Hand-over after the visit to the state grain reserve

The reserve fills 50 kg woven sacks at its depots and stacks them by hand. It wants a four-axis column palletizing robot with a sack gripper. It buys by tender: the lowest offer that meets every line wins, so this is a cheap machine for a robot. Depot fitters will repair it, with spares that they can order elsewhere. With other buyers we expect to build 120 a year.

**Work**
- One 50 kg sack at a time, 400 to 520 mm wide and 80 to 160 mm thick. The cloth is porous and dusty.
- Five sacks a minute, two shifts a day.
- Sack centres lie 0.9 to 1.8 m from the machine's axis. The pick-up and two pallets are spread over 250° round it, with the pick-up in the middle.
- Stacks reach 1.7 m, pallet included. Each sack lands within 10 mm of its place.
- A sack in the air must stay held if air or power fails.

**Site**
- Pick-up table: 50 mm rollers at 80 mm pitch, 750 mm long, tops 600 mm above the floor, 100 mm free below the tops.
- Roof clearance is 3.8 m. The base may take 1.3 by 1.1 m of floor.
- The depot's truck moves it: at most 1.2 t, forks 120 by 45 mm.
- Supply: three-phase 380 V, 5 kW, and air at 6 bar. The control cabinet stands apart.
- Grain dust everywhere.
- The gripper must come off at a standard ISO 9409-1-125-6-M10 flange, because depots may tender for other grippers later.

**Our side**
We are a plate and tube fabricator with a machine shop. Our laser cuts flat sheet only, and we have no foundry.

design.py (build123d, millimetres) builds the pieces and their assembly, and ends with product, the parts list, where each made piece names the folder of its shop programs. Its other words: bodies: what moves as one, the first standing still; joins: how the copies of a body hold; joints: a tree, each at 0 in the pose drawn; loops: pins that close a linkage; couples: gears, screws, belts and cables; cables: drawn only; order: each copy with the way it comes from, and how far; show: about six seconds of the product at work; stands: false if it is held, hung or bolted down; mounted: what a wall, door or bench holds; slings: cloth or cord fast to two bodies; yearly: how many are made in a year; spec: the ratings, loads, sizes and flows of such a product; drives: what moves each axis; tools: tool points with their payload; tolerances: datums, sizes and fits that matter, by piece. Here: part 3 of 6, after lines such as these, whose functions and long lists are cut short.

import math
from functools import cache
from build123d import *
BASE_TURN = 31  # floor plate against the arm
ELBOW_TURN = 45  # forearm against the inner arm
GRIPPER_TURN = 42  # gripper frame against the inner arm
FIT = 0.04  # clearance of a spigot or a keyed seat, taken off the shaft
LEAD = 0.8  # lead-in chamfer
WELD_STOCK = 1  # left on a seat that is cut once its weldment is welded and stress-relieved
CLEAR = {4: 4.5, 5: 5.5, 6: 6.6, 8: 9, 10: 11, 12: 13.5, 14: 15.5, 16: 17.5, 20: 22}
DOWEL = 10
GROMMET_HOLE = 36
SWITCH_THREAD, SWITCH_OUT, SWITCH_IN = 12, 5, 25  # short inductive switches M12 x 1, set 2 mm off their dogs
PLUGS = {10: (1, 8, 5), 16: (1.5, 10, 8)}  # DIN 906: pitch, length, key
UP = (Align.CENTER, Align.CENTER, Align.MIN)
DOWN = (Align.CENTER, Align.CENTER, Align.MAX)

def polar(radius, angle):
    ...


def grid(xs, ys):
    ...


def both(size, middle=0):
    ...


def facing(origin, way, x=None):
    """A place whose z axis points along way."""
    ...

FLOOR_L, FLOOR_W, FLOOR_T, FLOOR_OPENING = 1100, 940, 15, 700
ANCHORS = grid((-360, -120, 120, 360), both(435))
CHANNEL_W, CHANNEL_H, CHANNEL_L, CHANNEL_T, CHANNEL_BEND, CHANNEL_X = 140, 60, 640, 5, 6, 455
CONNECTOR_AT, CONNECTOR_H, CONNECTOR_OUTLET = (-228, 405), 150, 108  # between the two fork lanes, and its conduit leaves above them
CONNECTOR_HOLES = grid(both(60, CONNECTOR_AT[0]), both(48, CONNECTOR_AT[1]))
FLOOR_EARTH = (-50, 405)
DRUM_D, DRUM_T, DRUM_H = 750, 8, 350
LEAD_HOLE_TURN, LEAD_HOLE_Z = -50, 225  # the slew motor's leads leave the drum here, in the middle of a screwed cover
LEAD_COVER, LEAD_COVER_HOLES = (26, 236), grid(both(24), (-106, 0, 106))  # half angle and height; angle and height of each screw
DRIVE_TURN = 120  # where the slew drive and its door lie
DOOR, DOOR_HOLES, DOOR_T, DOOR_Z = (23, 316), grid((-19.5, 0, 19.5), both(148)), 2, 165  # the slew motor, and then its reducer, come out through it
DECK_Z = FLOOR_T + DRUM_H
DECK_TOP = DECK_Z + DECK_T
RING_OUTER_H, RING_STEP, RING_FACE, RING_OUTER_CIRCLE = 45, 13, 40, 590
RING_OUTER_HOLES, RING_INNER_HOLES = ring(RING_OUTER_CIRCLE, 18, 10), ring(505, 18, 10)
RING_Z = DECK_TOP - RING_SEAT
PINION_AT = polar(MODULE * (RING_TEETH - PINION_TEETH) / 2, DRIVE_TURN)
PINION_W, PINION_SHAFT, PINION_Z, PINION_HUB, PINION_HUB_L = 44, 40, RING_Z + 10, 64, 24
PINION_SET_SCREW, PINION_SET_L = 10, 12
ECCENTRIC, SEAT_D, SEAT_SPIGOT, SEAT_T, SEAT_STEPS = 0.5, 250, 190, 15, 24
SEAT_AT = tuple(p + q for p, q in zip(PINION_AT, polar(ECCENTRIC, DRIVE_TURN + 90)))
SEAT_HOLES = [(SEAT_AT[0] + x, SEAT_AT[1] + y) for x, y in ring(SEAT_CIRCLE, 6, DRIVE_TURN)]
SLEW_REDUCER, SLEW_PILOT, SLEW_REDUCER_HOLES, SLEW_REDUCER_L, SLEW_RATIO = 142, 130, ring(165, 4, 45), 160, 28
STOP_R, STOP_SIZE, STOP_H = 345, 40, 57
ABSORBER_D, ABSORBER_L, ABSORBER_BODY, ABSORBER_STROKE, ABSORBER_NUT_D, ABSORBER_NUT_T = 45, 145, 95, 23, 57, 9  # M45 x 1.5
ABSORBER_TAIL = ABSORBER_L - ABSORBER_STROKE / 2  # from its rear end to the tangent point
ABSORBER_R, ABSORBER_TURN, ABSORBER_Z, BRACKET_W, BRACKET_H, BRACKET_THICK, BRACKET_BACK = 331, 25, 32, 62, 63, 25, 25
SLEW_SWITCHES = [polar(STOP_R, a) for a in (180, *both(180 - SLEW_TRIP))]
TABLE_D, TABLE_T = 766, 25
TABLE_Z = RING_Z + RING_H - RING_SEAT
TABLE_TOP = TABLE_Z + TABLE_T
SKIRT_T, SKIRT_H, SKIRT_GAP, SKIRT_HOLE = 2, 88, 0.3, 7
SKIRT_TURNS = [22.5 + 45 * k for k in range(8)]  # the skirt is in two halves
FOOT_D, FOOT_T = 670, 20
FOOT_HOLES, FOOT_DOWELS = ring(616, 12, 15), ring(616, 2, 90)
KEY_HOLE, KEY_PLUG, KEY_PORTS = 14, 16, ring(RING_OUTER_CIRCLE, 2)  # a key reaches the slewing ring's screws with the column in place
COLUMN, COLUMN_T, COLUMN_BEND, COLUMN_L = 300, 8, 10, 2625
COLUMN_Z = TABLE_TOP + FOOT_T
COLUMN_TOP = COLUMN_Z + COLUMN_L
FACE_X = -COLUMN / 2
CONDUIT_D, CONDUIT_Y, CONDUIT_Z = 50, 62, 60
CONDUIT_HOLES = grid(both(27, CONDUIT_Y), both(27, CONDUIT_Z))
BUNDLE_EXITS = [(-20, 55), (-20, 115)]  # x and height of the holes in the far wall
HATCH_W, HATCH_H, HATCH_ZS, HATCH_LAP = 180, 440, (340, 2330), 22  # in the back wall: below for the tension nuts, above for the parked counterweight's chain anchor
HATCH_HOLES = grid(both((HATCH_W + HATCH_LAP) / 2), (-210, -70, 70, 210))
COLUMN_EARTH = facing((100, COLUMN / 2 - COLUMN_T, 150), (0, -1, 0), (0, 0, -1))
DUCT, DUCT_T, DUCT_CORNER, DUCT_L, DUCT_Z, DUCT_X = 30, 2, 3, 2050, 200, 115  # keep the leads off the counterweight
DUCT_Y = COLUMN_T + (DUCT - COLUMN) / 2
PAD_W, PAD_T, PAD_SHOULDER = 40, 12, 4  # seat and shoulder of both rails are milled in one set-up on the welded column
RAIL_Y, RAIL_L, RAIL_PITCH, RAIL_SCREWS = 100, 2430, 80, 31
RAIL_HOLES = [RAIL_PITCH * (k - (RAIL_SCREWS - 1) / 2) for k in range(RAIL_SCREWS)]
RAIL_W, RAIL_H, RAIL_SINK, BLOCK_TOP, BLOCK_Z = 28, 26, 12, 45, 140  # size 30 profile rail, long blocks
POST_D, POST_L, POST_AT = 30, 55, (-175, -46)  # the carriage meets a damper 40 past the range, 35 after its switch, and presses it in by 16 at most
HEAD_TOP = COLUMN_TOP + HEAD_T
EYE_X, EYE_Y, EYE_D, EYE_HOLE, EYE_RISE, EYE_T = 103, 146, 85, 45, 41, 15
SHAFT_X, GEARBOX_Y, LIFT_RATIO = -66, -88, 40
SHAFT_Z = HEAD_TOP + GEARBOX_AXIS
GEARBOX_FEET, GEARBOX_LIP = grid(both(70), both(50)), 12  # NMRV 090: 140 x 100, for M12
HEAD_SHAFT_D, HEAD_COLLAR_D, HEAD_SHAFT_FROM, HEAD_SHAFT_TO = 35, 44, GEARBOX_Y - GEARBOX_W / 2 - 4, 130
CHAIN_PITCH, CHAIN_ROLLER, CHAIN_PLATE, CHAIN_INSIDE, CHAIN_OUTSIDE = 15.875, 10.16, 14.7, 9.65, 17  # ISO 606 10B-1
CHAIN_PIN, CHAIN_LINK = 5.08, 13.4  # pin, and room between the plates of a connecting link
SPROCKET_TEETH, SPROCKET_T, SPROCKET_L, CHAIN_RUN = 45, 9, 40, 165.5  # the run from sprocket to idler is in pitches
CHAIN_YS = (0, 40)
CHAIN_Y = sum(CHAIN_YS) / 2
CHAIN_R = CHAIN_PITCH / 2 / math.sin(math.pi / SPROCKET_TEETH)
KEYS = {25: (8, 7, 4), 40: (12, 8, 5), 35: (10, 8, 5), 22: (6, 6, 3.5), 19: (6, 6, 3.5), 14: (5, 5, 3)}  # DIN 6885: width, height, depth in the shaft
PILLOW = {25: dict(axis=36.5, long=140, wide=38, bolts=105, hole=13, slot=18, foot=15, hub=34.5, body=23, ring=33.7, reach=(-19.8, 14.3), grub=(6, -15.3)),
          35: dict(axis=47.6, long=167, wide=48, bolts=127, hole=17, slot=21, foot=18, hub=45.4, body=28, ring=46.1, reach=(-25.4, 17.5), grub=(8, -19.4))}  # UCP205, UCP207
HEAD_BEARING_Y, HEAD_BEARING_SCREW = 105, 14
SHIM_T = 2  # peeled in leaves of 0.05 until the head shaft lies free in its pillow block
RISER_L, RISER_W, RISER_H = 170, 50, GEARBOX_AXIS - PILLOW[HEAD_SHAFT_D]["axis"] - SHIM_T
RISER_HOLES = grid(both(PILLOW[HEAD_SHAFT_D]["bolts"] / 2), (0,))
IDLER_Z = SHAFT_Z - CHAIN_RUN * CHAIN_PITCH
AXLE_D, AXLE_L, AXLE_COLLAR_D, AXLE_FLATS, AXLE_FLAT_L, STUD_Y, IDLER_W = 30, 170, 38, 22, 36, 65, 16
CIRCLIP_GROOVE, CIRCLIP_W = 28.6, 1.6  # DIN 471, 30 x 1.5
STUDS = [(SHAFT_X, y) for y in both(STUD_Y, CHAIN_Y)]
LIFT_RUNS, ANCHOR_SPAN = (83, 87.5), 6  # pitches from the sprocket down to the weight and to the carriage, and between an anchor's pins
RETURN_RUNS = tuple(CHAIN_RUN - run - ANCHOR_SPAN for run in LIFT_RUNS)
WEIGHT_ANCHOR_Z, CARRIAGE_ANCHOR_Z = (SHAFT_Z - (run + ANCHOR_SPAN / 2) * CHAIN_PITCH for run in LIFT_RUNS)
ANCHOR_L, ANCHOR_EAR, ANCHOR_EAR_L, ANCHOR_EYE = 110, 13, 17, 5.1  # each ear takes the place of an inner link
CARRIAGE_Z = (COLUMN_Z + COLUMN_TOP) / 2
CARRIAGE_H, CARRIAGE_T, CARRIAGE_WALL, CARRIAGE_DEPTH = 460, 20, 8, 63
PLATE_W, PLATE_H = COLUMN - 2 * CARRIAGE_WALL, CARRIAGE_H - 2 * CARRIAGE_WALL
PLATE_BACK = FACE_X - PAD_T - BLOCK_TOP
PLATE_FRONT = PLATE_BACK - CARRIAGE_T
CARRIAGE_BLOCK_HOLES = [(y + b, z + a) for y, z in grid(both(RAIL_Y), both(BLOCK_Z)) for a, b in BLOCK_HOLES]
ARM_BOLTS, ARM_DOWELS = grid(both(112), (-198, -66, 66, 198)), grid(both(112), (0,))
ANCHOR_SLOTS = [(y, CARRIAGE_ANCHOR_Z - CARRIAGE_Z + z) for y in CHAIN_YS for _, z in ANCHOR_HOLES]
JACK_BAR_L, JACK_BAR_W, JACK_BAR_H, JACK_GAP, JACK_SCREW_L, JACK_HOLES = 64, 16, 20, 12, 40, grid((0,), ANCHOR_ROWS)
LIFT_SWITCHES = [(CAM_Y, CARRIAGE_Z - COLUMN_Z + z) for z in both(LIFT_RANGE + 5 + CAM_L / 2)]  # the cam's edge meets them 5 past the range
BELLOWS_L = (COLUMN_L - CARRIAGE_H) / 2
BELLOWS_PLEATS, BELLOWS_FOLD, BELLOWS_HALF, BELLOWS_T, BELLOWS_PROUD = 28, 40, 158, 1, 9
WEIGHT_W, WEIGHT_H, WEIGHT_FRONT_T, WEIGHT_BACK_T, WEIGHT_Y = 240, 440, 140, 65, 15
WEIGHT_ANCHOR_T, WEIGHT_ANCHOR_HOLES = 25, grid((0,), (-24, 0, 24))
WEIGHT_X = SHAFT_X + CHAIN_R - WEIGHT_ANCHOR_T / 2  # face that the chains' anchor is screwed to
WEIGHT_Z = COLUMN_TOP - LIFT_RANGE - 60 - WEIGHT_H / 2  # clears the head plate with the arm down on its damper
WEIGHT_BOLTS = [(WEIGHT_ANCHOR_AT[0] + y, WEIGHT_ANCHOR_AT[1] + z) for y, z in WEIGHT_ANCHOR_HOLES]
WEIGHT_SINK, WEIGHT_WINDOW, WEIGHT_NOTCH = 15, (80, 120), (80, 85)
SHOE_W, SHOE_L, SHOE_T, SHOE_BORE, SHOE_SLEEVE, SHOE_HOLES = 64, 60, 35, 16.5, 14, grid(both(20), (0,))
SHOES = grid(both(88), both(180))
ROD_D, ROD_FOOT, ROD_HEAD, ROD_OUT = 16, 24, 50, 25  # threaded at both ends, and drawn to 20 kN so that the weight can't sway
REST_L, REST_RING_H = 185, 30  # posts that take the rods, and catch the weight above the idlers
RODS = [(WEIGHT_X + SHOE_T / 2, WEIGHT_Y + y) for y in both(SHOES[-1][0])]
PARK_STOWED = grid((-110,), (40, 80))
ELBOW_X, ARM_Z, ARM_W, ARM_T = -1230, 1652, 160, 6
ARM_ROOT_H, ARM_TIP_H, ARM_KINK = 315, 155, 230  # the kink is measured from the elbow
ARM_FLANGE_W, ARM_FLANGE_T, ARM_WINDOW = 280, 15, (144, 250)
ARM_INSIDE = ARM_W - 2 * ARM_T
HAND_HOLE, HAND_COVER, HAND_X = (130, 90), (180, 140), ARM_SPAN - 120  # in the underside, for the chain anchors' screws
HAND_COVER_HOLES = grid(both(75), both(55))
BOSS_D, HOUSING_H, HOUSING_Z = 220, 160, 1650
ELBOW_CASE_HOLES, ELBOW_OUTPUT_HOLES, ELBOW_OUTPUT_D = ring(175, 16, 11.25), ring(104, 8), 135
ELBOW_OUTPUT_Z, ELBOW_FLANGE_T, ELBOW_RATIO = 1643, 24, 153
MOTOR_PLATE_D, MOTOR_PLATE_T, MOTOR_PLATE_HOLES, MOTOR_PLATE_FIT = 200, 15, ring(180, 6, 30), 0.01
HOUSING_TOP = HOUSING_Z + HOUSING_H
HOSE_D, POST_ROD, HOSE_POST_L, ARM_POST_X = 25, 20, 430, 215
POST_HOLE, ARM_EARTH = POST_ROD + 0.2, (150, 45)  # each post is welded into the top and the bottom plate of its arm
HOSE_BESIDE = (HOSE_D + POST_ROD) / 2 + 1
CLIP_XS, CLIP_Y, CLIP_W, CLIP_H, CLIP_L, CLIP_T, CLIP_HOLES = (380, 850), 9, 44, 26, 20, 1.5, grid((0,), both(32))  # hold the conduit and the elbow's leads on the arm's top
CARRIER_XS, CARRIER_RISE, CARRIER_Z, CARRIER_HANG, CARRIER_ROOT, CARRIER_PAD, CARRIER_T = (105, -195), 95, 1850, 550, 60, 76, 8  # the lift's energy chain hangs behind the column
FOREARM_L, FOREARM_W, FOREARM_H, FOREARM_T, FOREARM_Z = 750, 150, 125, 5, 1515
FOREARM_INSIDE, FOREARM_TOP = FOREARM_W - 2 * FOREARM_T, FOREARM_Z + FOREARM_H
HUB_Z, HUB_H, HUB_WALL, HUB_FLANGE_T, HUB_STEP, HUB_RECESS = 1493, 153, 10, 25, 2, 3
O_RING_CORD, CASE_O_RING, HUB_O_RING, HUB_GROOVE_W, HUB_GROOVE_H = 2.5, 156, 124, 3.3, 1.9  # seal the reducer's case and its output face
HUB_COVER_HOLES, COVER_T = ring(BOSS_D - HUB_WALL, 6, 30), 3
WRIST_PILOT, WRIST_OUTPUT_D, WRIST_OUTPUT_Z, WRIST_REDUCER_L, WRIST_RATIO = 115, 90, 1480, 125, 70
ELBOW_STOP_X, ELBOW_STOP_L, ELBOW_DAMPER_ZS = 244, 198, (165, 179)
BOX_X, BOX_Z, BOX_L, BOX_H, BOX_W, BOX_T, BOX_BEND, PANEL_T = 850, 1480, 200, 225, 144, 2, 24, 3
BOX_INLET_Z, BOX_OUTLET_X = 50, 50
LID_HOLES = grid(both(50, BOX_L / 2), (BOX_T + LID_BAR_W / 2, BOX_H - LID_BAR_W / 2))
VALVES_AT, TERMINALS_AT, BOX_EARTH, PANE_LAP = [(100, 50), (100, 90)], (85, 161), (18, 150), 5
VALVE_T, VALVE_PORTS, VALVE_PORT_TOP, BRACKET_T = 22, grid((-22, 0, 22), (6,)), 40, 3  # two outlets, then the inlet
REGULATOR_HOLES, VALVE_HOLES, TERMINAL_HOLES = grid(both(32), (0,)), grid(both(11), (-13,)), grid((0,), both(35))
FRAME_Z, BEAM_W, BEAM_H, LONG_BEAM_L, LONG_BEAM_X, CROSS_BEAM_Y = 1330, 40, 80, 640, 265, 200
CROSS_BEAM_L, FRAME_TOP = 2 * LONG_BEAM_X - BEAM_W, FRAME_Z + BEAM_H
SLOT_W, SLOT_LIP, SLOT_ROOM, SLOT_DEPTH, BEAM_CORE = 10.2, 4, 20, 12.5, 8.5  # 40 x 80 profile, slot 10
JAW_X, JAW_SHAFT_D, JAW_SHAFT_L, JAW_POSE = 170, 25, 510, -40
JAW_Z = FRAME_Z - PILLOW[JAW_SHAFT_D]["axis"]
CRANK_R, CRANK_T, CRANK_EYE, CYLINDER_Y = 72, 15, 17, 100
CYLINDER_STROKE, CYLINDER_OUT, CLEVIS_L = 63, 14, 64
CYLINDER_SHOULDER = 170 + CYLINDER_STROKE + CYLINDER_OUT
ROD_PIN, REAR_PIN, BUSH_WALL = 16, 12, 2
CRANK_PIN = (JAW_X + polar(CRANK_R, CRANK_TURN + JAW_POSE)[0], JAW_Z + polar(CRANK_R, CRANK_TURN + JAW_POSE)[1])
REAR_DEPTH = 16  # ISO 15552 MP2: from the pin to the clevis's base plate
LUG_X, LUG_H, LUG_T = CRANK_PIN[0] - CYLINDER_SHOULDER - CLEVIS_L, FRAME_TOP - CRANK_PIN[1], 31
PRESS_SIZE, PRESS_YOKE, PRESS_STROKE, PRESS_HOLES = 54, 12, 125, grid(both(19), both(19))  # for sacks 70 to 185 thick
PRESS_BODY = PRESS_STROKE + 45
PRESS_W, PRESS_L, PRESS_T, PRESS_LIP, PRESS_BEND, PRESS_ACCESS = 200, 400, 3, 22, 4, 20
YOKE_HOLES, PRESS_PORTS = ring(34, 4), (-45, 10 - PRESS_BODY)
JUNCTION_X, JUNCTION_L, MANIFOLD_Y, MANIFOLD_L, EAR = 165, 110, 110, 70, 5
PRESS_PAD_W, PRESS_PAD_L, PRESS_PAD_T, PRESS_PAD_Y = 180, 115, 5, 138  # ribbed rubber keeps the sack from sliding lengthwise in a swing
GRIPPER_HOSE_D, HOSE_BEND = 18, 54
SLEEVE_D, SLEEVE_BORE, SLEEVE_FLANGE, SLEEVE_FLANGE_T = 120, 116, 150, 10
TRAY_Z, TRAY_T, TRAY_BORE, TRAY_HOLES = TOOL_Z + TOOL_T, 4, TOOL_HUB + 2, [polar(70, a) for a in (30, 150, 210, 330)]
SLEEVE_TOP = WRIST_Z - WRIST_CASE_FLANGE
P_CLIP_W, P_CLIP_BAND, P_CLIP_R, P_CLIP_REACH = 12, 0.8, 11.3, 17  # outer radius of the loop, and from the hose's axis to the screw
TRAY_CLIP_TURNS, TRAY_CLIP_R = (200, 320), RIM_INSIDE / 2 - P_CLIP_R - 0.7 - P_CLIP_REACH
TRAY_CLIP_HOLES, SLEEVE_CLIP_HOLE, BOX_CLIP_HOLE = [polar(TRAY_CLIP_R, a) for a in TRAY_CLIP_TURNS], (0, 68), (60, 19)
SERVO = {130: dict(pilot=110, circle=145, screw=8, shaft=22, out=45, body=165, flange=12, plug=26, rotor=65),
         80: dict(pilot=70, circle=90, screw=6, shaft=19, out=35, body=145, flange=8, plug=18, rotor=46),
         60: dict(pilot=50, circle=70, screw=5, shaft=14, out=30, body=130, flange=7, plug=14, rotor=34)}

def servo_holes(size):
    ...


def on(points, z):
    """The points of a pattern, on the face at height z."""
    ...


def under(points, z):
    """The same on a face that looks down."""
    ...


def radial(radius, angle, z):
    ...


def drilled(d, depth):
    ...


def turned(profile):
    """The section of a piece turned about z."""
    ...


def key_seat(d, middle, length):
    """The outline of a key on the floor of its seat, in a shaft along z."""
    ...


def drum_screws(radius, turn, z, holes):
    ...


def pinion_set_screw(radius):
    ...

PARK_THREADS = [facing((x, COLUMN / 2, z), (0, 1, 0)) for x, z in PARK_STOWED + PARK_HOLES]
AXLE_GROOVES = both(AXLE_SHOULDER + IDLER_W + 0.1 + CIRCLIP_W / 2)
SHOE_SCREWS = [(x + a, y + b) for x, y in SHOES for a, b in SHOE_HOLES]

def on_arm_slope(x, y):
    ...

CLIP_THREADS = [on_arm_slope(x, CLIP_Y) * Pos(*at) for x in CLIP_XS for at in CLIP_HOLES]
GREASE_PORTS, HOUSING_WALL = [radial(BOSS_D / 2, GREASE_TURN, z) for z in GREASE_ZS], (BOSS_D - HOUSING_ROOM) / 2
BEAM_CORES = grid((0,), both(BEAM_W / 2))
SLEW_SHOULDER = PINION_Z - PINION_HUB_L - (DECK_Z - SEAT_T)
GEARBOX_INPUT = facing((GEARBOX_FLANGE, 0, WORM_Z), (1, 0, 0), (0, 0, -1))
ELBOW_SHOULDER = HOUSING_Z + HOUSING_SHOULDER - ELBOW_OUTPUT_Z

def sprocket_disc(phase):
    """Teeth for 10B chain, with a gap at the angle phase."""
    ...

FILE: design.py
@cache
def make_idler_wheel():
    with BuildPart() as wheel:
        extrude(sprocket_disc(180 / SPROCKET_TEETH), SPROCKET_T / 2, both=True)
        Cylinder(38, IDLER_W - 1)
        Cylinder(21.05, IDLER_W, mode=Mode.SUBTRACT)
        Cylinder(25.1, 8.2, mode=Mode.SUBTRACT)
    return wheel.part


@cache
def make_idler_ring():
    with BuildPart() as inner:
        Cylinder(21, IDLER_W)
        Cylinder(25, 8)
        Hole(AXLE_D / 2)
    return inner.part


def chain_pitches(runs):
    return round(sum(runs) + SPROCKET_TEETH / 2)


def chain_length(runs):
    """A length of chain that hangs from a sprocket at the origin toward +y."""
    wrap = SPROCKET_TEETH / 2
    first, *rollers, last = [(CHAIN_R, -s * CHAIN_PITCH) if s < 0 else polar(CHAIN_R, -180 * s / wrap) if s < wrap else (-CHAIN_R, (s - wrap) * CHAIN_PITCH)
                             for s in (k - runs[0] for k in range(chain_pitches(runs) + 1))]
    with BuildPart(mode=Mode.PRIVATE) as chain:
        with BuildSketch(Plane.XY.offset(CHAIN_INSIDE / 2), Plane.XY.offset(-CHAIN_OUTSIDE / 2)):
            Circle(CHAIN_R + CHAIN_PLATE / 2)
            Circle(CHAIN_R - CHAIN_PLATE / 2, mode=Mode.SUBTRACT)
            split(bisect_by=Plane.XZ)
            for end in (first, last):
                with Locations(end):
                    Rectangle(CHAIN_PLATE, end[1], align=(Align.CENTER, Align.MAX))
                    Circle(CHAIN_PLATE / 2)
        extrude(amount=(CHAIN_OUTSIDE - CHAIN_INSIDE) / 2)
        with on(rollers, 0):
            Cylinder(CHAIN_ROLLER / 2, CHAIN_INSIDE)
        with on((first, last), 0):  # connecting links
            Box(CHAIN_PITCH, CHAIN_PITCH, CHAIN_LINK, mode=Mode.SUBTRACT)
            Cylinder(CHAIN_PIN / 2, CHAIN_LINK)
    return chain.part


@cache
def make_lift_chain():  # both lengths of one loop, which the anchors close; the link plates are drawn as two bands
    with BuildPart() as chain:
        add(chain_length(LIFT_RUNS))
        add(chain_length(RETURN_RUNS).moved(Location((0, SHAFT_Z - IDLER_Z, 0), (180, 0, 0))))
    return chain.part


@cache
def make_bellows(cuff=0):  # open toward +x; its end collars carry self-adhesive hook-and-loop tape
    def fold(inset, z, t=BELLOWS_T):
        y, back = BELLOWS_HALF - inset, CARRIAGE_DEPTH + BELLOWS_PROUD
        return Face(Wire.make_polygon([(a, b, z) for a, b in ((inset, -y), (back, -y), (back, t - y), (inset + t, t - y), (inset + t, y - t), (back, y - t), (back, y), (inset, y))]))

    steps = 2 * BELLOWS_PLEATS
    with BuildPart() as bellows:
        loft([fold(k % 2 * (BELLOWS_FOLD - BELLOWS_T * 2), cuff + BELLOWS_T + (BELLOWS_L - cuff - 2 * BELLOWS_T) * k / steps, 2 * BELLOWS_T) for k in range(steps + 1)], ruled=True)
        if cuff:
            extrude(fold(0, BELLOWS_T, 2 * BELLOWS_T), cuff, dir=(0, 0, 1))
        for z in (0, BELLOWS_L - BELLOWS_T):
            extrude(fold(0, z, BELLOWS_FOLD), BELLOWS_T, dir=(0, 0, 1))
    return bellows.part


# ======== Bought air parts
CYLINDER_TUBE, G_QUARTER = 40 + CYLINDER_STROKE, 13.16
CYLINDER_PORTS, CYLINDER_FRONT = (44, 76 + CYLINDER_TUBE), 60 + CYLINDER_TUBE
CHECK_PORT = Pos(CYLINDER_PORTS[0], 0, 32.5)


@cache
def make_jaw_cylinder_body():  # the rear pivot along z at the origin, the rod toward +x, the ports toward +z
    with BuildPart() as body:
        for x, length, size in ((REAR_DEPTH, 27 - REAR_DEPTH, 64), (27, 33, 65), (60, CYLINDER_TUBE, 61), (CYLINDER_FRONT, 33, 65)):
            with BuildSketch(Plane.YZ.offset(x)):
                RectangleRounded(size, size, 8)
            extrude(amount=length)
        with BuildSketch(Plane.XY.offset(16), Plane.XY.offset(-30)):
            Circle(13)
            Rectangle(REAR_DEPTH, 26, align=(Align.MIN, Align.CENTER))
            Circle(REAR_PIN / 2, mode=Mode.SUBTRACT)
        extrude(amount=14)
        with Locations(facing((0, 0, 0), (1, 0, 0))):
            with Locations((0, 0, CYLINDER_FRONT + 33)):
                Cylinder(20, 27, align=UP)
            with Locations((0, 0, 60)):
                Cylinder(25, CYLINDER_TUBE, align=UP, mode=Mode.SUBTRACT)
                Cylinder(10.05, CYLINDER_FRONT, align=UP, mode=Mode.SUBTRACT)
        with Locations((CYLINDER_PORTS[1], 0, 32)):
            Cylinder(8, 18, align=UP)  # G1/4 flow control with a push-in tee
        with Locations(CHECK_PORT):
            drilled(G_QUARTER, 11)
    return body.part


@cache
def make_check_valve():  # holds a jaw shut if its tube bursts; the opening line pilots it, and its button vents the cylinder
    with BuildPart() as valve:
        revolve(turned([(0, -9), (G_QUARTER, -9, 0.6), (G_QUARTER, 0), (16, 0), (16, 26, 1), (8, 26), (8, 30, 1), (0, 30)]))
        extrude(hexagon(17, 0), 5, dir=(0, 0, 1))
    return valve.part


@cache
def make_jaw_cylinder_rod():  # along z from the rear pivot
    back, front = 60 + CYLINDER_OUT, CYLINDER_FRONT - CYLINDER_STROKE + CYLINDER_OUT
    with BuildPart() as rod:
        revolve(turned([(0, back), (49.8, back), (49.8, front), (20, front), (20, CYLINDER_SHOULDER), (16, CYLINDER_SHOULDER), (16, CYLINDER_SHOULDER + 30, 1), (0, CYLINDER_SHOULDER + 30)]))
    return rod.part


@cache
def make_rod_clevis():  # its pin along z at the origin
    with BuildPart() as clevis:
        with Locations((-44, 0)):
            Box(63, 32, 32, align=(Align.MIN, Align.CENTER, Align.CENTER))
        with Locations(facing((-CLEVIS_L, 0, 0), (-1, 0, 0))):
            Cylinder(13, 20, align=DOWN)
            drilled(16, 33)
        Box(64, 32, 16, mode=Mode.SUBTRACT)
        Hole(ROD_PIN / 2)
    return clevis.part


CLIP = {ROD_PIN: (12, 23, 1.3), REAR_PIN: (9, 18.5, 1.1)}  # DIN 6799: groove, outside, thickness


@cache
def make_clevis_pin(d, grip):
    groove, _, t = CLIP[d]
    with BuildPart() as pin:
        revolve(turned([(0, 3), (d + 5, 3, 0.5), (d + 5, 0), (d - FIT, 0), (d - FIT, -grip - 0.2), (groove, -grip - 0.2), (groove, -grip - 0.25 - t), (d - FIT, -grip - 0.25 - t), (d - FIT, -grip - 5, LEAD), (0, -grip - 5)]))
    return pin.part


@cache
def make_e_clip(d):
    groove, outside, t = CLIP[d]
    with BuildPart() as clip:
        Cylinder(outside / 2, t, align=UP)
        Hole(groove / 2)
        Box(outside, groove * 0.85, 2 * t, align=(Align.MIN, Align.CENTER, Align.CENTER), mode=Mode.SUBTRACT)
    return clip.part


@cache
def make_bush(d, length):
    with BuildPart() as bush:
        revolve(turned([(d + 0.03, -length / 2), (d + 2 * BUSH_WALL + 0.04, -length / 2, 0.4), (d + 2 * BUSH_WALL + 0.04, length / 2, 0.4), (d + 0.03, length / 2)]))
    return bush.part


@cache
def make_shoe_sleeve():  # spaces the two slabs, and takes their screws' force off the plastic
    with BuildPart() as sleeve:
        revolve(turned([(8.4, 0), (SHOE_SLEEVE + 0.08, 0, 0.4), (SHOE_SLEEVE + 0.08, SHOE_T), (8.4, SHOE_T)]))
    return sleeve.part


PRESS_INLET, PRESS_THREAD, PRESS_REGULATOR_L = facing((PRESS_SIZE / 2, 0, PRESS_PORTS[0]), (1, 0, 0), (0, 0, -1)), 9.73, 24  # G1/8


@cache
def make_press_cylinder_body():  # hangs from z = 0
    with BuildPart() as body:
        with BuildSketch():
            RectangleRounded(PRESS_SIZE, PRESS_SIZE, 5)
        extrude(amount=-PRESS_BODY)
        with Locations((0, 0, -18)):
            drilled(40, PRESS_STROKE + 12)
            drilled(16.1, PRESS_BODY)
        with on(grid((0,), both(23.5)), -10):
            drilled(5.1, PRESS_BODY)
        with on(PRESS_HOLES, 0):
            drilled(6, 14)
        with Locations(PRESS_INLET):
            drilled(PRESS_THREAD, 6.5)
        with Locations(facing((PRESS_SIZE / 2, 0, PRESS_PORTS[1]), (1, 0, 0))):
            Cylinder(6, 14, align=UP)  # G1/8 push-in elbow
    return body.part


@cache
def make_press_regulator():  # set to 2 bar, so that the press can't force the jaws open
    with BuildPart() as regulator:
        revolve(turned([(0, -6), (PRESS_THREAD, -6, 0.6), (PRESS_THREAD, 0), (14, 0), (14, PRESS_REGULATOR_L, 1), (0, PRESS_REGULATOR_L)]))
        extrude(hexagon(15, 0), 6, dir=(0, 0, 1))
        with Locations(facing((0, 0, 14), (0, 1, 0))):
            Cylinder(6, 18, align=UP)  # push-in inlet
    return regulator.part


@cache
def make_press_cylinder_rod():  # with its yoke and two guide rods
    with BuildPart() as rod:
        with Locations((0, 0, -18)):
            Cylinder(19.9, 12, align=DOWN)
            Cylinder(8, PRESS_BODY - 18 + 2, align=DOWN)
        with on(grid((0,), both(23.5)), -12):
            Cylinder(2.5, PRESS_BODY - 12 + 2, align=DOWN)
        with BuildSketch(Plane.XY.offset(-PRESS_BODY - 2)):
            RectangleRounded(PRESS_SIZE, PRESS_SIZE, 5)
        extrude(amount=2 - PRESS_YOKE)
        with under(YOKE_HOLES, -PRESS_BODY - PRESS_YOKE):
            drilled(6, PRESS_YOKE - 2)
    return rod.part


@cache
def make_solenoid_valve():  # lies on z = 0; its three fittings are drawn upright
    with BuildPart() as valve:
        Box(67, 35, VALVE_T, align=UP)
        with Locations(*VALVE_PORTS):
            Cylinder(7, VALVE_PORT_TOP, align=UP)  # push-in fittings
        Box(111, 26, 20, align=UP)
        with Locations(*grid(both(70), (0,))):
            Box(29, 29, 22, align=UP)  # coils
            Box(22, 22, 42, align=UP)  # their plugs
            Cylinder(4.5, 48, align=UP)
        with on(VALVE_HOLES, VALVE_T):
            Hole(4.3 / 2)
    return valve.part


@cache
def make_air_regulator():  # its bracket on z = 0, the gauge through the panel
    with BuildPart() as regulator:
        Box(76, 30, BRACKET_T, align=UP)
        Box(46, 46, 48, align=UP)
        Cylinder(20, 12, align=DOWN)
        with Locations(facing((0, 0, 26), (0, 1, 0))):
            Cylinder(14, 50, align=DOWN)  # the knob
        with on(REGULATOR_HOLES, BRACKET_T):
            Hole(CLEAR[4] / 2)
    return regulator.part


@cache
def make_terminal_strip():
    with BuildPart() as strip:
        Box(24, 82, BRACKET_T, align=UP)
        with GridLocations(1, 5, 1, 12):
            Box(24, 4.4, 24, align=UP)
        with on(TERMINAL_HOLES, BRACKET_T):
            Hole(CLEAR[4] / 2)
    return strip.part


TERMINAL_T, TERMINAL_MOUTH = 1, (26.5, 0, 3.4)


@cache
def make_pane(width, height):  # closes an opening in the box's panel from inside
    with BuildPart() as pane:
        Box(width + 2 * PANE_LAP, height + 2 * PANE_LAP, 2, align=UP)
    return pane.part


@cache
def make_ring_terminal():  # the wire leaves along +x
    with BuildPart() as terminal:
        with BuildSketch():
            Circle(6)
            Rectangle(14, 4.8, align=(Align.MIN, Align.CENTER))
            Circle(3.2, mode=Mode.SUBTRACT)
        extrude(amount=TERMINAL_T)
        with Locations(facing(TERMINAL_MOUTH, (1, 0, 0))):
            Cylinder(3.35, 13.5, align=DOWN)
    return terminal.part


@cache
def make_eared_box(length, width, height):  # a junction box or a manifold, with an ear at each end; its sockets and ports aren't drawn
    with BuildPart() as box:
        with BuildSketch():
            RectangleRounded(length, width, 6)
        extrude(amount=height)
        chamfer(box.edges().group_by(Axis.Z)[-1], 3)
        Box(length + 40, 26, EAR, align=UP)
        with Locations((0, 0, 3)):
            Box(length - 8, width - 8, height - 6, align=UP, mode=Mode.SUBTRACT)
        with on(grid(both(length / 2 + 10), (0,)), EAR):
            Hole(CLEAR[8] / 2)
    return box.part


# ======== Bought fittings
AIR_PORT, AIR_THREAD, FILTER_L = facing((0, 38, 125), (0, 1, 0), (0, 0, -1)), G_QUARTER, 90
AIR_INLET = AIR_PORT * Pos(0, 0, FILTER_L)


@cache
def make_air_filter():  # the air passes a lockable shut-off valve, which vents the robot, and then the filter; its bowl hangs toward +x, clear of the floor plate
    with BuildPart() as unit:
        revolve(turned([(0, -14), (AIR_THREAD, -14, 0.6), (AIR_THREAD, 0), (14, 0), (14, 10), (0, 10)]))
        extrude(hexagon(17, 0), 7, dir=(0, 0, 1))
        with Locations((0, 0, FILTER_L)):
            Box(40, 40, FILTER_L - 10, align=DOWN)
        with Locations(facing((0, 0, 30), (1, 0, 0))):
            Cylinder(19, 72, align=UP)
            Cylinder(5, 84, align=UP)  # drain
        with Locations(facing((0, 0, FILTER_L - 20), (-1, 0, 0))):
            Cylinder(15, 40, align=UP)  # the valve's knob
        with Locations((0, 0, FILTER_L)):
            drilled(AIR_THREAD, 15)
    return unit.part


@cache
def make_air_inlet():
    with BuildPart() as inlet:
        revolve(turned([(0, -14), (AIR_THREAD, -14, 0.6), (AIR_THREAD, 0), (12, 0), (12, 14), (9.5, 16), (12, 18), (12, 21), (10, 21), (10, 27, 0.6), (0, 27)]))
        extrude(hexagon(17, 0), 7, dir=(0, 0, 1))
        Hole(7.2 / 2)
    return inlet.part

@cache
def make_base_connector():  # the robot's end of the lines from the cabinet
    with BuildPart() as box:
        with BuildSketch():
            RectangleRounded(160, 76, 8)
        extrude(amount=CONNECTOR_H)
        with BuildSketch():
            RectangleRounded(150, 116, 8)
        extrude(amount=EAR)
        with Locations((0, 0, 4)):
            Box(150, 66, CONNECTOR_H - 8, align=UP, mode=Mode.SUBTRACT)
        with Locations(facing((-80, 0, CONNECTOR_OUTLET), (-1, 0, 0))):
            Cylinder(32, 30, align=UP)
            Cylinder(CONDUIT_D / 2 + 0.5, 60, mode=Mode.SUBTRACT)
        with Locations(AIR_PORT):
            Cylinder(12, 15, align=DOWN)
            drilled(AIR_THREAD, 15)
        with Locations(*[facing((x, -38, 24), (0, -1, 0)) for x in both(16)]):
            Cylinder(13, 20, align=UP)  # glands
        with Locations((0, 0, CONNECTOR_H)):
            Box(120, 43, 29, align=UP)  # keyed modular socket, size 24B
        with on([(x - CONNECTOR_AT[0], y - CONNECTOR_AT[1]) for x, y in CONNECTOR_HOLES], EAR):
            Hole(CLEAR[8] / 2)
    return box.part


@cache
def make_conduit_fitting():
    with BuildPart() as fitting:
        with BuildSketch():
            RectangleRounded(70, 70, 7)
        extrude(amount=6)
        Cylinder(31, 45, align=UP)
        Hole(CONDUIT_D / 2 + 0.5)
        with on([(y - CONDUIT_Y, z - CONDUIT_Z) for y, z in CONDUIT_HOLES], 6):
            Hole(CLEAR[6] / 2)
    return fitting.part


@cache
def make_grommet(hole=GROMMET_HOLE):
    with BuildPart() as grommet:
        revolve(turned([(hole - 8, 3), (hole + 8, 3, 1), (hole + 8, 0), (hole + 0.1, 0), (hole + 0.1, -8, 1), (hole - 8, -8)]))
    return grommet.part


@cache
def make_sealing_grommet(*lines):  # squeezed by 1 all round, so that it grips each line in a hole of its own
    with BuildPart() as grommet:
        revolve(turned([(0, 3), (GROMMET_HOLE + 8, 3, 1), (GROMMET_HOLE + 8, 0), (GROMMET_HOLE + 2, 0), (GROMMET_HOLE + 2, -8, 2), (0, -8)]))
        for at, d in lines:
            with Locations(at):
                Hole(d / 2)
    return grommet.part


@cache
def make_duct_bush():  # lines the end of a lead duct
    inside = DUCT - 2 * DUCT_T
    with BuildPart() as bush:
        with BuildSketch():
            RectangleRounded(DUCT - 0.5, DUCT - 0.5, DUCT_CORNER)
        extrude(amount=2)
        with BuildSketch():
            RectangleRounded(inside + 0.1, inside + 0.1, DUCT_CORNER - DUCT_T)
        extrude(amount=-12)
        Box(inside - 2.4, inside - 2.4, 30, mode=Mode.SUBTRACT)
    return bush.part


@cache
def make_inductive_switch():  # its lock nut on z = 0, the sensing face above
    with BuildPart() as switch:
        with Locations((0, 0, SWITCH_OUT)):
            Cylinder(SWITCH_THREAD / 2, SWITCH_OUT + SWITCH_IN, align=DOWN)
        with BuildSketch():
            RegularPolygon(17 / 2, 6, major_radius=False)
        extrude(amount=4)
    return switch.part


@cache
def make_damper(d, height, thread, length):  # a hollow barrel, drawn solid and in one with its screw
    with BuildPart() as damper:
        with BuildSketch(Plane.XZ):
            with BuildLine():
                Polyline((0.35 * d, height), (0, height), (0, -length), (thread / 2, -length), (thread / 2, 0), (0.35 * d, 0))
                ThreePointArc((0.35 * d, 0), (d / 2, height / 2), (0.35 * d, height))
            make_face()
        revolve()
    return damper.part


@cache
def make_shock_absorber():  # its rear end on z = 0; the rod is drawn in one with the body
    with BuildPart() as absorber:
        revolve(turned([(0, 0), (ABSORBER_D, 0, 1), (ABSORBER_D, ABSORBER_BODY, 1), (14, ABSORBER_BODY), (14, ABSORBER_L - 22), (35, ABSORBER_L - 22), (35, ABSORBER_L, 5), (0, ABSORBER_L)]))
    return absorber.part


@cache
def make_absorber_nut():
    with BuildPart() as nut:
        Cylinder(ABSORBER_NUT_D / 2, ABSORBER_NUT_T, align=UP)
        Hole(ABSORBER_D / 2)
        with PolarLocations(ABSORBER_NUT_D / 2, 4):
            Box(5, 6, ABSORBER_NUT_T, align=UP, mode=Mode.SUBTRACT)  # for a hook spanner
    return nut.part


@cache
def make_shim():
    with BuildPart() as shim:
        Box(RISER_L, RISER_W, SHIM_T, align=UP)
        with on(RISER_HOLES, SHIM_T):
            Hole(CLEAR[HEAD_BEARING_SCREW] / 2)
    return shim.part


@cache
def make_axle_spring():  # drawn as a tube of its fitted length
    with BuildPart() as spring:
        Cylinder(17 / 2, IDLER_Z - AXLE_FLATS / 2 - TABLE_TOP - NUTS[12], align=UP)
        Hole(17 / 2 - 1.8)
    return spring.part


@cache
def make_press_pad():  # its ribs lie across the sack
    with BuildPart() as pad:
        Box(PRESS_PAD_W, PRESS_PAD_L, PRESS_PAD_T, align=UP)
        with Locations((0, 0, PRESS_PAD_T)):
            with GridLocations(1, 10, 1, 11):
                Box(PRESS_PAD_W, 5, 2, align=DOWN, mode=Mode.SUBTRACT)
    return pad.part


@cache
def make_rest_ring():  # meets a shoe of the counterweight 40 past the range
    with BuildPart() as buffer:
        revolve(turned([(ROD_D + 1, 0), (POST_D, 0), (POST_D, REST_RING_H, 1), (ROD_D + 1, REST_RING_H, 2)]))
    return buffer.part


@cache
def make_cable_tie():  # round a post at the origin and the conduit beside it
    with BuildPart() as tie:
        for grow, mode in ((1.2, Mode.ADD), (0, Mode.SUBTRACT)):
            a, b = POST_ROD / 2 + grow, HOSE_D / 2 + 0.5 + grow
            lean = math.degrees(math.acos((a - b) / HOSE_BESIDE))
            with BuildSketch():
                Circle(a)
                with Locations((HOSE_BESIDE, 0)):
                    Circle(b)
                Polygon(polar(a, -lean), Vector(HOSE_BESIDE, 0) + Vector(polar(b, -lean)), Vector(HOSE_BESIDE, 0) + Vector(polar(b, lean)), polar(a, lean), align=None)
            extrude(amount=4, both=True, mode=mode)
    return tie.part


@cache
def make_conduit_clip():  # the lines pass along x
    with BuildPart() as clip:
        with BuildSketch(Plane.YZ):
            RectangleRounded(CLIP_W + 2 * CLIP_T, 2 * (CLIP_H + CLIP_T), HOSE_D / 2 + CLIP_T)
            Rectangle(2 * CLIP_HOLES[1][1] + 14, 2 * CLIP_T)
            RectangleRounded(CLIP_W, 2 * CLIP_H, HOSE_D / 2, mode=Mode.SUBTRACT)
        extrude(amount=CLIP_L / 2, both=True)
        split(bisect_by=Plane.XY)
        with on(CLIP_HOLES, CLIP_T):
            Hole(CLEAR[5] / 2)
    return clip.part


@cache
def make_hose_clip():  # its screw at the origin, the hose along y; band and liner are drawn in one
    with BuildPart() as clip:
        with BuildSketch(Plane.XZ):
            with Locations((-P_CLIP_W / 2, 0)):
                Rectangle(P_CLIP_REACH + P_CLIP_W / 2, 2 * P_CLIP_BAND, align=Align.MIN)
            with Locations((P_CLIP_REACH, P_CLIP_R)):
                Circle(P_CLIP_R)
                Circle(GRIPPER_HOSE_D / 2, mode=Mode.SUBTRACT)
        extrude(amount=P_CLIP_W / 2, both=True)
        with Locations((0, 0, 2 * P_CLIP_BAND)):
            drilled(5.3, 2 * P_CLIP_BAND)
    return clip.part


@cache
def make_beam_cap():
    with BuildPart() as cap:
        with BuildSketch():
            RectangleRounded(BEAM_W, BEAM_H, 3)
        extrude(amount=4)
        for core, over in zip(BEAM_CORES, (0.04, -0.8)):  # one peg grips, the other only keeps the cap straight
            with Locations(core):
                Cylinder((BEAM_CORE + over) / 2, 12, align=DOWN)
    return cap.part


@cache
def make_slot_nut(d):  # the beam's face on z = 0, the slot along x
    side = [(4.9, -0.8), (4.9, -SLOT_LIP), (9.6, -SLOT_LIP), (9.6, -6.8), (5.6, -10.8)]
    with BuildPart() as nut:
        extrude(Face(Wire.make_polygon([(0, y, z) for y, z in side + [(-y, z) for y, z in side[::-1]]])), 11, both=True)
        Hole(d / 2)
    return nut.part


@cache
def make_anchor():  # of a wedge anchor only what stands above the floor is drawn, with its washer and nut
    with BuildPart() as anchor:
        revolve(turned([(0, -FLOOR_T), (20, -FLOOR_T), (20, 0), (37, 0), (37, 3), (20, 3), (20, 40, 1.5), (0, 40)]))
        with BuildSketch(Plane.XY.offset(3)):
            RegularPolygon(15, 6, major_radius=False)
        extrude(amount=18)
    return anchor.part


# ======== Standard fasteners
HEADS = {5: (8.5, 4), 6: (10, 5), 8: (13, 6), 10: (16, 8), 12: (18, 10), 14: (21, 12)}  # ISO 4762: head, key
BUTTONS = {4: (7.6, 2.2, 2.5), 5: (9.5, 2.75, 3), 6: (10.5, 3.3, 4), 10: (17.5, 5.5, 6)}  # ISO 7380: head, height, key
FLAT_HEADS = {4: (8.96, 2.5)}  # ISO 10642: head, key
HEXAGONS = {10: (16, 6.4), 12: (18, 7.5), 16: (24, 10)}  # ISO 4017: across flats, height
WASHERS = {10: (10.5, 20, 2), 14: (15, 28, 2.5), 16: (17, 30, 3), "large": (10.5, 30, 2.5), "thick": (10.5, 25, 4)}  # ISO 7089, ISO 7093, DIN 7349
LOCK_NUTS = {4: (7, 3.2, 5), 5: (8, 4.7, 6.2), 6: (10, 5.2, 7), 12: (18, 10.8, 14.4)}  # across flats, height of the hexagon and in all
NUTS = {12: 10.8, 16: 14.8}  # ISO 4032: height


def hexagon(flats, z):
    return Face(Wire.make_polygon([(*polar(flats / math.sqrt(3), 60 * k), z) for k in range(6)]))


@cache
def make_cap_screw(d, length):
    head, key = HEADS[d]
    with BuildPart() as screw:
        revolve(turned([(0, -length), (d, -length, 0.6), (d, 0), (head, 0), (head, d, d / 10), (0, d)]))
        extrude(hexagon(key, d), -0.55 * d, mode=Mode.SUBTRACT)
    return screw.part


@cache
def make_button_screw(d, length):
    head, h, key = BUTTONS[d]
    with BuildPart() as screw:
        revolve(turned([(0, -length), (d, -length, 0.6), (d, 0), (head, 0), (head, 0.15 * h), (0.85 * head, 0.55 * h), (0.5 * head, h), (0, h)]))
        extrude(hexagon(key, h), -0.6 * h, mode=Mode.SUBTRACT)
    return screw.part


@cache
def make_countersunk_screw(d, length):
    head, key = FLAT_HEADS[d]
    with BuildPart() as screw:
        revolve(turned([(0, -length), (d, -length, 0.4), (d, (d - head) / 2), (head, 0), (0, 0)]))
        extrude(hexagon(key, 0), -0.44 * d, mode=Mode.SUBTRACT)
    return screw.part


@cache
def make_hex_bolt(d, length):
    with BuildPart() as bolt:
        revolve(turned([(0, -length), (d, -length, 0.6), (d, 0), (0, 0)]))
        extrude(hexagon(HEXAGONS[d][0], 0), HEXAGONS[d][1])
    return bolt.part


@cache
def make_set_screw(d, length):
    with BuildPart() as screw:
        revolve(turned([(0, -length), (d, -length, 0.6), (d, 0), (0, 0)]))
        extrude(hexagon(d / 2, 0), -0.55 * d, mode=Mode.SUBTRACT)
    return screw.part


@cache
def make_washer(size):
    bore, outside, t = WASHERS[size]
    with BuildPart() as washer:
        Cylinder(outside / 2, t, align=UP)
        Hole(bore / 2)
    return washer.part


@cache
def make_nut(d):
    with BuildPart() as nut:
        extrude(hexagon(HEXAGONS[d][0], 0), NUTS[d])
        Hole(d / 2)
    return nut.part


@cache
def make_lock_nut(d):
    flats, low, high = LOCK_NUTS[d]
    with BuildPart() as nut:
        extrude(hexagon(flats, 0), low)
        Cylinder(0.47 * flats, high, align=UP)
        Hole(d / 2)
    return nut.part


@cache
def make_screw_plug(d):
    _, length, key = PLUGS[d]
    with BuildPart() as plug:
        revolve(turned([(0, -length), (d, -length, 0.6), (d, 0, 0.6), (0, 0)]))
        extrude(hexagon(key, 0), -length / 2, mode=Mode.SUBTRACT)
    return plug.part


@cache
def make_stud(d, length):
    with BuildPart() as stud:
        revolve(turned([(0, -length), (d, -length, 0.6), (d, 0), (0, 0)]))
    return stud.part


@cache
def make_dowel(length):  # a slotted spring pin, which grips a drilled hole
    with BuildPart() as dowel:
        revolve(turned([(DOWEL - 4, 0), (DOWEL, 0, 1), (DOWEL, length, 1), (DOWEL - 4, length)]))
        Box(DOWEL, 1.2, length, align=(Align.MIN, Align.CENTER, Align.MIN), mode=Mode.SUBTRACT)
    return dowel.part


@cache
def make_key(d, length):  # lies in a shaft along z
    with BuildPart() as key:
        extrude(key_seat(d, 0, length), KEYS[d][1])
    return key.part


@cache
def make_circlip():
    with BuildPart() as clip:
        Cylinder(18.5, 1.5)
        Hole(CIRCLIP_GROOVE / 2)
        Box(20, 4, 2, align=(Align.MIN, Align.CENTER, Align.CENTER), mode=Mode.SUBTRACT)
    return clip.part


@cache
def make_o_ring(bore):
    with BuildPart() as seal:
        Torus((bore + O_RING_CORD) / 2, O_RING_CORD / 2)
    return seal.part


def down(points, z, frame=Location()):
    """Places on a face that looks up, in that frame."""
    return [frame * Pos(x, y, z) for x, y in points]


def up(points, z, frame=Location()):
    return [frame * Location((x, y, z), (180, 0, 0)) for x, y in points]


def upright(x, y, z):
    """A plate that stands with its x to the right, its y up and its thickness toward -y."""
    return facing((x, y, z), (0, -1, 0), (1, 0, 0))


def across(x, y, z):
    """A plate that stands with its y up and its thickness toward +x."""
    return facing((x, y, z), (1, 0, 0), (0, 1, 0))


MIDDLE, FLIP = [(0, 0)], Rot(180, 0, 0)
FLOOR = Rot(0, 0, BASE_TURN)
CONNECTOR = FLOOR * Pos(*CONNECTOR_AT, FLOOR_T)
SEAT = Pos(*SEAT_AT, DECK_Z - SEAT_T) * Rot(0, 0, DRIVE_TURN)
SLEW_DRIVE = Pos(*PINION_AT, DECK_Z - SEAT_T) * Rot(0, 0, DRIVE_TURN)
PINION = SLEW_DRIVE * Pos(0, 0, SLEW_SHOULDER + PINION_HUB_L)
SLEW_MOTOR = SLEW_DRIVE * Pos(0, 0, -SLEW_REDUCER_L) * Rot(0, 0, 180)
ABSORBERS = [Rot(0, 0, side * ABSORBER_TURN) * facing((ABSORBER_R, -side * ABSORBER_TAIL, DECK_TOP + ABSORBER_Z), (0, side, 0), (-side, 0, 0)) for side in (1, -1)]
RAILS = [facing((FACE_X, y, CARRIAGE_Z), (-1, 0, 0), (0, 0, 1)) for y in both(RAIL_Y)]
POSTS = [Pos(*POST_AT, COLUMN_Z), Pos(*POST_AT, COLUMN_TOP) * FLIP]
FITTING = across(-FACE_X, CONDUIT_Y, COLUMN_Z + CONDUIT_Z)
HEAD = facing((SHAFT_X, 0, SHAFT_Z), (0, 1, 0), (1, 0, 0))
AXLE = facing((SHAFT_X, CHAIN_Y, IDLER_Z), (0, 1, 0), (1, 0, 0))
GEARBOX = Pos(SHAFT_X, GEARBOX_Y, HEAD_TOP)
LIFT_MOTOR = GEARBOX * GEARBOX_INPUT * FLIP
HEAD_BEARING = Pos(SHAFT_X, HEAD_BEARING_Y, HEAD_TOP + RISER_H + SHIM_T)
WEIGHT = across(WEIGHT_X, WEIGHT_Y, WEIGHT_Z)
HATCHES = [across(-FACE_X, 0, COLUMN_Z + z) for z in HATCH_ZS]
CARRIAGE = across(PLATE_BACK, 0, CARRIAGE_Z)
ARM_FLANGE = CARRIAGE * Pos(0, 0, -CARRIAGE_T - ARM_FLANGE_T)
ELBOW = Pos(ELBOW_X, 0)
ARM_TOP = upright(ELBOW_X, ARM_INSIDE / 2, ARM_Z + ARM_TIP_H - ARM_T)
HAND = ELBOW * Pos(HAND_X, 0, ARM_Z) * FLIP
ELBOW_OUTPUT = ELBOW * Pos(0, 0, ELBOW_OUTPUT_Z)
ELBOW_MOTOR = ELBOW * Pos(0, 0, HOUSING_TOP) * FLIP
FOREARM = ELBOW * Rot(0, 0, 180 - ELBOW_TURN)
WRIST = FOREARM * Pos(FOREARM_L, 0)
ELBOW_STOP = FOREARM * Pos(ELBOW_STOP_X, 0, FOREARM_Z) * Rot(0, 0, 45)
WRIST_OUTPUT = WRIST * Pos(0, 0, WRIST_OUTPUT_Z)
WRIST_MOTOR = WRIST_OUTPUT * Pos(0, 0, WRIST_REDUCER_L) * Rot(0, 180, 0)
BOX = FOREARM * upright(BOX_X, BOX_W / 2, BOX_Z)
ROOF = FOREARM * Pos(BOX_X + BOX_OUTLET_X, 0, BOX_Z + BOX_H)
BOX_INLET = BOX * across(BOX_L, BOX_INLET_Z + GROMMET_HOLE / 2, BOX_W / 2)
EARTHS = [FLOOR * Pos(*FLOOR_EARTH, FLOOR_T) * Rot(0, 0, 180), Pos(0, 0, COLUMN_Z) * COLUMN_EARTH, ELBOW * Pos(*ARM_EARTH, ARM_Z + ARM_TIP_H), BOX * Pos(*BOX_EARTH) * Rot(0, 0, 90)]
GRIP = Pos(WRIST.position) * Rot(0, 0, GRIPPER_TURN)
SIDES = [GRIP, GRIP * Rot(0, 0, 180)]
LONG_BEAMS = [side * upright(LONG_BEAM_X, 0, FRAME_Z + BEAM_H / 2) for side in SIDES]
JAWS = [side * upright(JAW_X, 0, JAW_Z) * Rot(0, 0, JAW_POSE) for side in SIDES]
PILLOWS = [side * Pos(JAW_X, y, FRAME_Z) * FLIP for side in SIDES for y in both(CROSS_BEAM_Y)]
CYLINDERS = [side * upright(LUG_X, -CYLINDER_Y, CRANK_PIN[1]) for side in SIDES]
EYES = [cylinder * Pos(CYLINDER_SHOULDER + CLEVIS_L, 0) for cylinder in CYLINDERS]
PRESS = GRIP * Pos(0, 0, FRAME_TOP)
PRESS_Z = -PRESS_BODY - PRESS_YOKE - PRESS_T
JUNCTION = GRIP * Pos(JUNCTION_X, -CROSS_BEAM_Y, FRAME_TOP)
MANIFOLD = GRIP * Pos(-LONG_BEAM_X, MANIFOLD_Y, FRAME_TOP) * Rot(0, 0, 90)
JUNCTION_EARS, MANIFOLD_EARS = grid(both(JUNCTION_L / 2 + 10), (0,)), grid(both(MANIFOLD_L / 2 + 10), (0,))
JAW_BOLTS, JAW_FOOT, HEAD_FOOT = grid(both(PILLOW[JAW_SHAFT_D]["bolts"] / 2), (0,)), PILLOW[JAW_SHAFT_D]["foot"], PILLOW[HEAD_SHAFT_D]["foot"]
REAR_GRIP, ROD_GRIP, JAW_SET_SCREW, SPROCKET_SET_SCREW, GRUB_L, STUD_L = 60, 32, 12, 20, 6, 200
COLUMN_SADDLES, BUNDLE_X = (1150, 1780), -60
TIE_RISES = (170, 260)
BOX_CLIP = BOX * Pos(*BOX_CLIP_HOLE, -PANEL_T) * Rot(0, 0, 90) * FLIP
SLEEVE_CLIP = WRIST * Pos(*SLEEVE_CLIP_HOLE, SLEEVE_TOP - SLEEVE_FLANGE_T) * Rot(0, 0, 90) * FLIP
TRAY_CLIPS = [GRIP * Rot(0, 0, a) * Pos(TRAY_CLIP_R, 0, TRAY_Z + TRAY_T) for a in TRAY_CLIP_TURNS]
JACK_BAR = Pos(PLATE_BACK + WELD_STOCK + JACK_BAR_W / 2, CHAIN_Y, CARRIAGE_ANCHOR_Z + ANCHOR_L / 2 + JACK_GAP)

# Where the copies of each piece stand that is used more than once
AT = {
    "Fork channel": [FLOOR * upright(x, CHANNEL_L / 2, FLOOR_T) for x in both(CHANNEL_X)],
    "Floor anchor": down(ANCHORS, FLOOR_T, FLOOR),
    "Connector screw": down(CONNECTOR_HOLES, FLOOR_T + EAR, FLOOR),
    "Door screw": drum_screws(DRUM_D / 2 + DOOR_T, DRIVE_TURN, FLOOR_T + DOOR_Z, DOOR_HOLES),
    "Lead cover screw": drum_screws(DRUM_D / 2 + DOOR_T, LEAD_HOLE_TURN, FLOOR_T + LEAD_HOLE_Z, LEAD_COVER_HOLES),
    "Slew stop": [absorber * Pos(0, -ABSORBER_Z, BRACKET_BACK) for absorber in ABSORBERS],
    "Slew absorber": ABSORBERS,
    "Absorber nut": [absorber * Pos(0, 0, z) for absorber in ABSORBERS for z in (BRACKET_BACK - ABSORBER_NUT_T, BRACKET_BACK + BRACKET_THICK)],
    "Slew switch": down(SLEW_SWITCHES, DECK_TOP),
    "Seat washer": up(SEAT_HOLES, DECK_Z - SEAT_T),
    "Seat screw": up(SEAT_HOLES, DECK_Z - SEAT_T - WASHERS[10][2]),
    "Slew reducer screw": down(SLEW_REDUCER_HOLES, 2 * SEAT_T - 11, SLEW_DRIVE),
    "Slew motor screw": up(servo_holes(130), -SERVO[130]["flange"], SLEW_MOTOR),
    "Pinion set screw": [PINION * pinion_set_screw((PINION_SHAFT - FIT) / 2 + PINION_SET_L)],
    "Outer ring screw": down(RING_OUTER_HOLES, RING_Z + RING_OUTER_H),
    "Inner ring screw": down(RING_INNER_HOLES, TABLE_TOP - 13),
    "Dust skirt": [Pos(0, 0, TABLE_TOP) * Rot(0, 0, a) for a in (0, 180)],
    "Skirt screw": [radial(TABLE_D / 2 + SKIRT_T, a, TABLE_TOP - TABLE_T / 2) for a in SKIRT_TURNS],
    "Tension stud": down(STUDS, TABLE_Z + 3 + STUD_L),
    "Stud lock nut": down(STUDS, TABLE_TOP),
    "Axle spring": down(STUDS, TABLE_TOP + NUTS[12]),
    "Tension nut": down(STUDS, IDLER_Z + AXLE_FLATS / 2),
    "Idler sprocket": [AXLE * Pos(0, 0, y - CHAIN_Y) for y in CHAIN_YS],
    "Idler circlip": [AXLE * Pos(0, 0, z) for z in AXLE_GROOVES],
    "Foot dowel": down(FOOT_DOWELS, TABLE_TOP - FOOT_T),
    "Key plug": down(KEY_PORTS, COLUMN_Z),
    "Foot washer": down(FOOT_HOLES, COLUMN_Z),
    "Foot bolt": down(FOOT_HOLES, COLUMN_Z + WASHERS[16][2]),
    "Lead duct": down(grid(both(DUCT_X), (DUCT_Y,)), COLUMN_Z + DUCT_Z),
    "Column hatch": HATCHES,
    "Hatch screw": [place for hatch in HATCHES for place in down(HATCH_HOLES, COVER_T, hatch)],
    "Parking screw": [Pos(0, 0, COLUMN_Z) * place for place in PARK_THREADS[:len(PARK_STOWED)]],
    "Earth terminal": EARTHS,
    "Earth screw": [place * Pos(0, 0, TERMINAL_T) for place in EARTHS[:3]],
    "Rail pad": [rail * Rot(0, 0, turn) for rail, turn in zip(RAILS, (0, 180))],
    "Lift rail": [rail * Pos(0, 0, PAD_T) for rail in RAILS],
    "Rail screw": [place for rail in RAILS for place in down(grid(RAIL_HOLES, (0,)), PAD_T + RAIL_H - RAIL_SINK, rail)],
    "Rail block": [rail * Pos(z, 0, PAD_T) for rail in RAILS for z in both(BLOCK_Z)],
    "Lifting eye": [upright(EYE_X, y + EYE_T / 2, HEAD_TOP) for y in both(EYE_Y)],
    "Buffer post": POSTS,
    "Lift buffer": [post * Pos(0, 0, POST_L) for post in POSTS],
    "Buffer pad": [Pos(PLATE_BACK + WELD_STOCK + STOP_SIZE / 2, POST_AT[1], z - STOP_H / 2) for z in both((PLATE_H - STOP_H) / 2, CARRIAGE_Z)],
    "Carrier saddle": [Pos(x, COLUMN / 2, CARRIER_Z) for x in CARRIER_XS],
    "Lift switch": [facing((FACE_X, y, COLUMN_Z + z), (-1, 0, 0)) for y, z in LIFT_SWITCHES],
    "Column saddle": [facing((BUNDLE_X, COLUMN / 2, z), (0, 0, 1), (1, 0, 0)) for z in COLUMN_SADDLES],
    "Column grommet": [facing((x, COLUMN / 2, COLUMN_Z + z), (0, 1, 0)) for x, z in BUNDLE_EXITS],
    "Fitting screw": [across(6 - FACE_X, y, COLUMN_Z + z) for y, z in CONDUIT_HOLES],
    "Rest post": down(RODS, TABLE_TOP),
    "Rest ring": down(RODS, TABLE_TOP + REST_L),
    "Guide rod": down(RODS, TABLE_TOP + REST_L - ROD_FOOT),
    "Rod washer": down(RODS, HEAD_TOP),
    "Rod nut": down(RODS, HEAD_TOP + WASHERS[ROD_D][2]),
    "Drive sprocket": [HEAD * Pos(0, 0, y) for y in CHAIN_YS],
    "Sprocket set screw": [HEAD * facing((-(HEAD_SHAFT_D - FIT) / 2 - SPROCKET_SET_SCREW, 0, y + SPROCKET_L / 2), (-1, 0, 0)) for y in CHAIN_YS],
    "Gearbox screw": down(GEARBOX_FEET, GEARBOX_LIP, GEARBOX),
    "Lift motor screw": up(servo_holes(130), -SERVO[130]["flange"], LIFT_MOTOR),
    "Head bearing washer": down(RISER_HOLES, HEAD_FOOT, HEAD_BEARING),
    "Head bearing screw": down(RISER_HOLES, HEAD_FOOT + WASHERS[HEAD_BEARING_SCREW][2], HEAD_BEARING),
    "Weight screw": down(WEIGHT_BOLTS, WEIGHT_ANCHOR_T, WEIGHT),
    "Weight shoe": down(SHOES, 0, WEIGHT),
    "Shoe sleeve": down(SHOE_SCREWS, 0, WEIGHT),
    "Shoe screw": down(SHOE_SCREWS, SHOE_T + WEIGHT_BACK_T - WEIGHT_SINK, WEIGHT),
    "Carriage cheek": [facing((PLATE_FRONT, side * PLATE_W / 2, CARRIAGE_Z), (0, side, 0), (1, 0, 0)) for side in (-1, 1)],
    "Carriage end": [Pos(PLATE_FRONT, 0, z - CARRIAGE_WALL / 2) for z in both((CARRIAGE_H - CARRIAGE_WALL) / 2, CARRIAGE_Z)],
    "Block screw": up(CARRIAGE_BLOCK_HOLES, 9 - CARRIAGE_T, CARRIAGE),
    "Carriage anchor": [across(PLATE_BACK, y, CARRIAGE_ANCHOR_Z) for y in CHAIN_YS],
    "Clamp washer": up(ANCHOR_SLOTS, -CARRIAGE_T, CARRIAGE),
    "Clamp screw": up(ANCHOR_SLOTS, -CARRIAGE_T - WASHERS["thick"][2], CARRIAGE),
    "Jack screw": down(JACK_HOLES, JACK_SCREW_L - JACK_GAP, JACK_BAR),
    "Arm dowel": down(ARM_DOWELS, 0, ARM_FLANGE),
    "Arm washer": up(ARM_BOLTS, 0, ARM_FLANGE),
    "Arm bolt": up(ARM_BOLTS, -WASHERS[16][2], ARM_FLANGE),
    "Arm web": [upright(ELBOW_X, y + ARM_T / 2, ARM_Z) for y in both((ARM_W - ARM_T) / 2)],
    "Conduit clip": [ARM_TOP * on_arm_slope(x, CLIP_Y) for x in CLIP_XS],
    "Clip screw": [ARM_TOP * place * Pos(0, 0, CLIP_T) for place in CLIP_THREADS],
    "Hand hole screw": down(HAND_COVER_HOLES, COVER_T, HAND),
    "Grease plug": [ELBOW * Pos(0, 0, HOUSING_Z) * place * Pos(0, 0, -0.2) for place in GREASE_PORTS],
    "Elbow reducer screw": up(ELBOW_CASE_HOLES, ELBOW_SHOULDER - ELBOW_FLANGE_T, ELBOW_OUTPUT),
    "Motor plate screw": down(MOTOR_PLATE_HOLES, HOUSING_TOP - 9, ELBOW),
    "Elbow motor screw": up(servo_holes(80), -SERVO[80]["flange"], ELBOW_MOTOR),
    "Hub screw": up(ELBOW_OUTPUT_HOLES, HUB_Z + HUB_H - HUB_FLANGE_T, FOREARM),
    "Hub cover screw": up(HUB_COVER_HOLES, HUB_Z - COVER_T, FOREARM),

    "Forearm web": [FOREARM * facing((0, side * FOREARM_INSIDE / 2, FOREARM_Z + FOREARM_H / 2), (0, side, 0), (1, 0, 0)) for side in (-1, 1)],
    "Forearm flat": [FOREARM * Pos(0, 0, z) for z in (FOREARM_Z, FOREARM_TOP - FOREARM_T)],
    "Box bracket": [WRIST * Pos(0, 0, z) for z in (FOREARM_Z, FOREARM_TOP - FOREARM_T)],
    "Lid bar": [BOX * Pos(BOX_L / 2, y, BOX_W) for x, y in LID_HOLES[:2]],
    "Lid screw": down(LID_HOLES, BOX_W + PANEL_T, BOX),
    "Solenoid valve": down(VALVES_AT, 0, BOX),
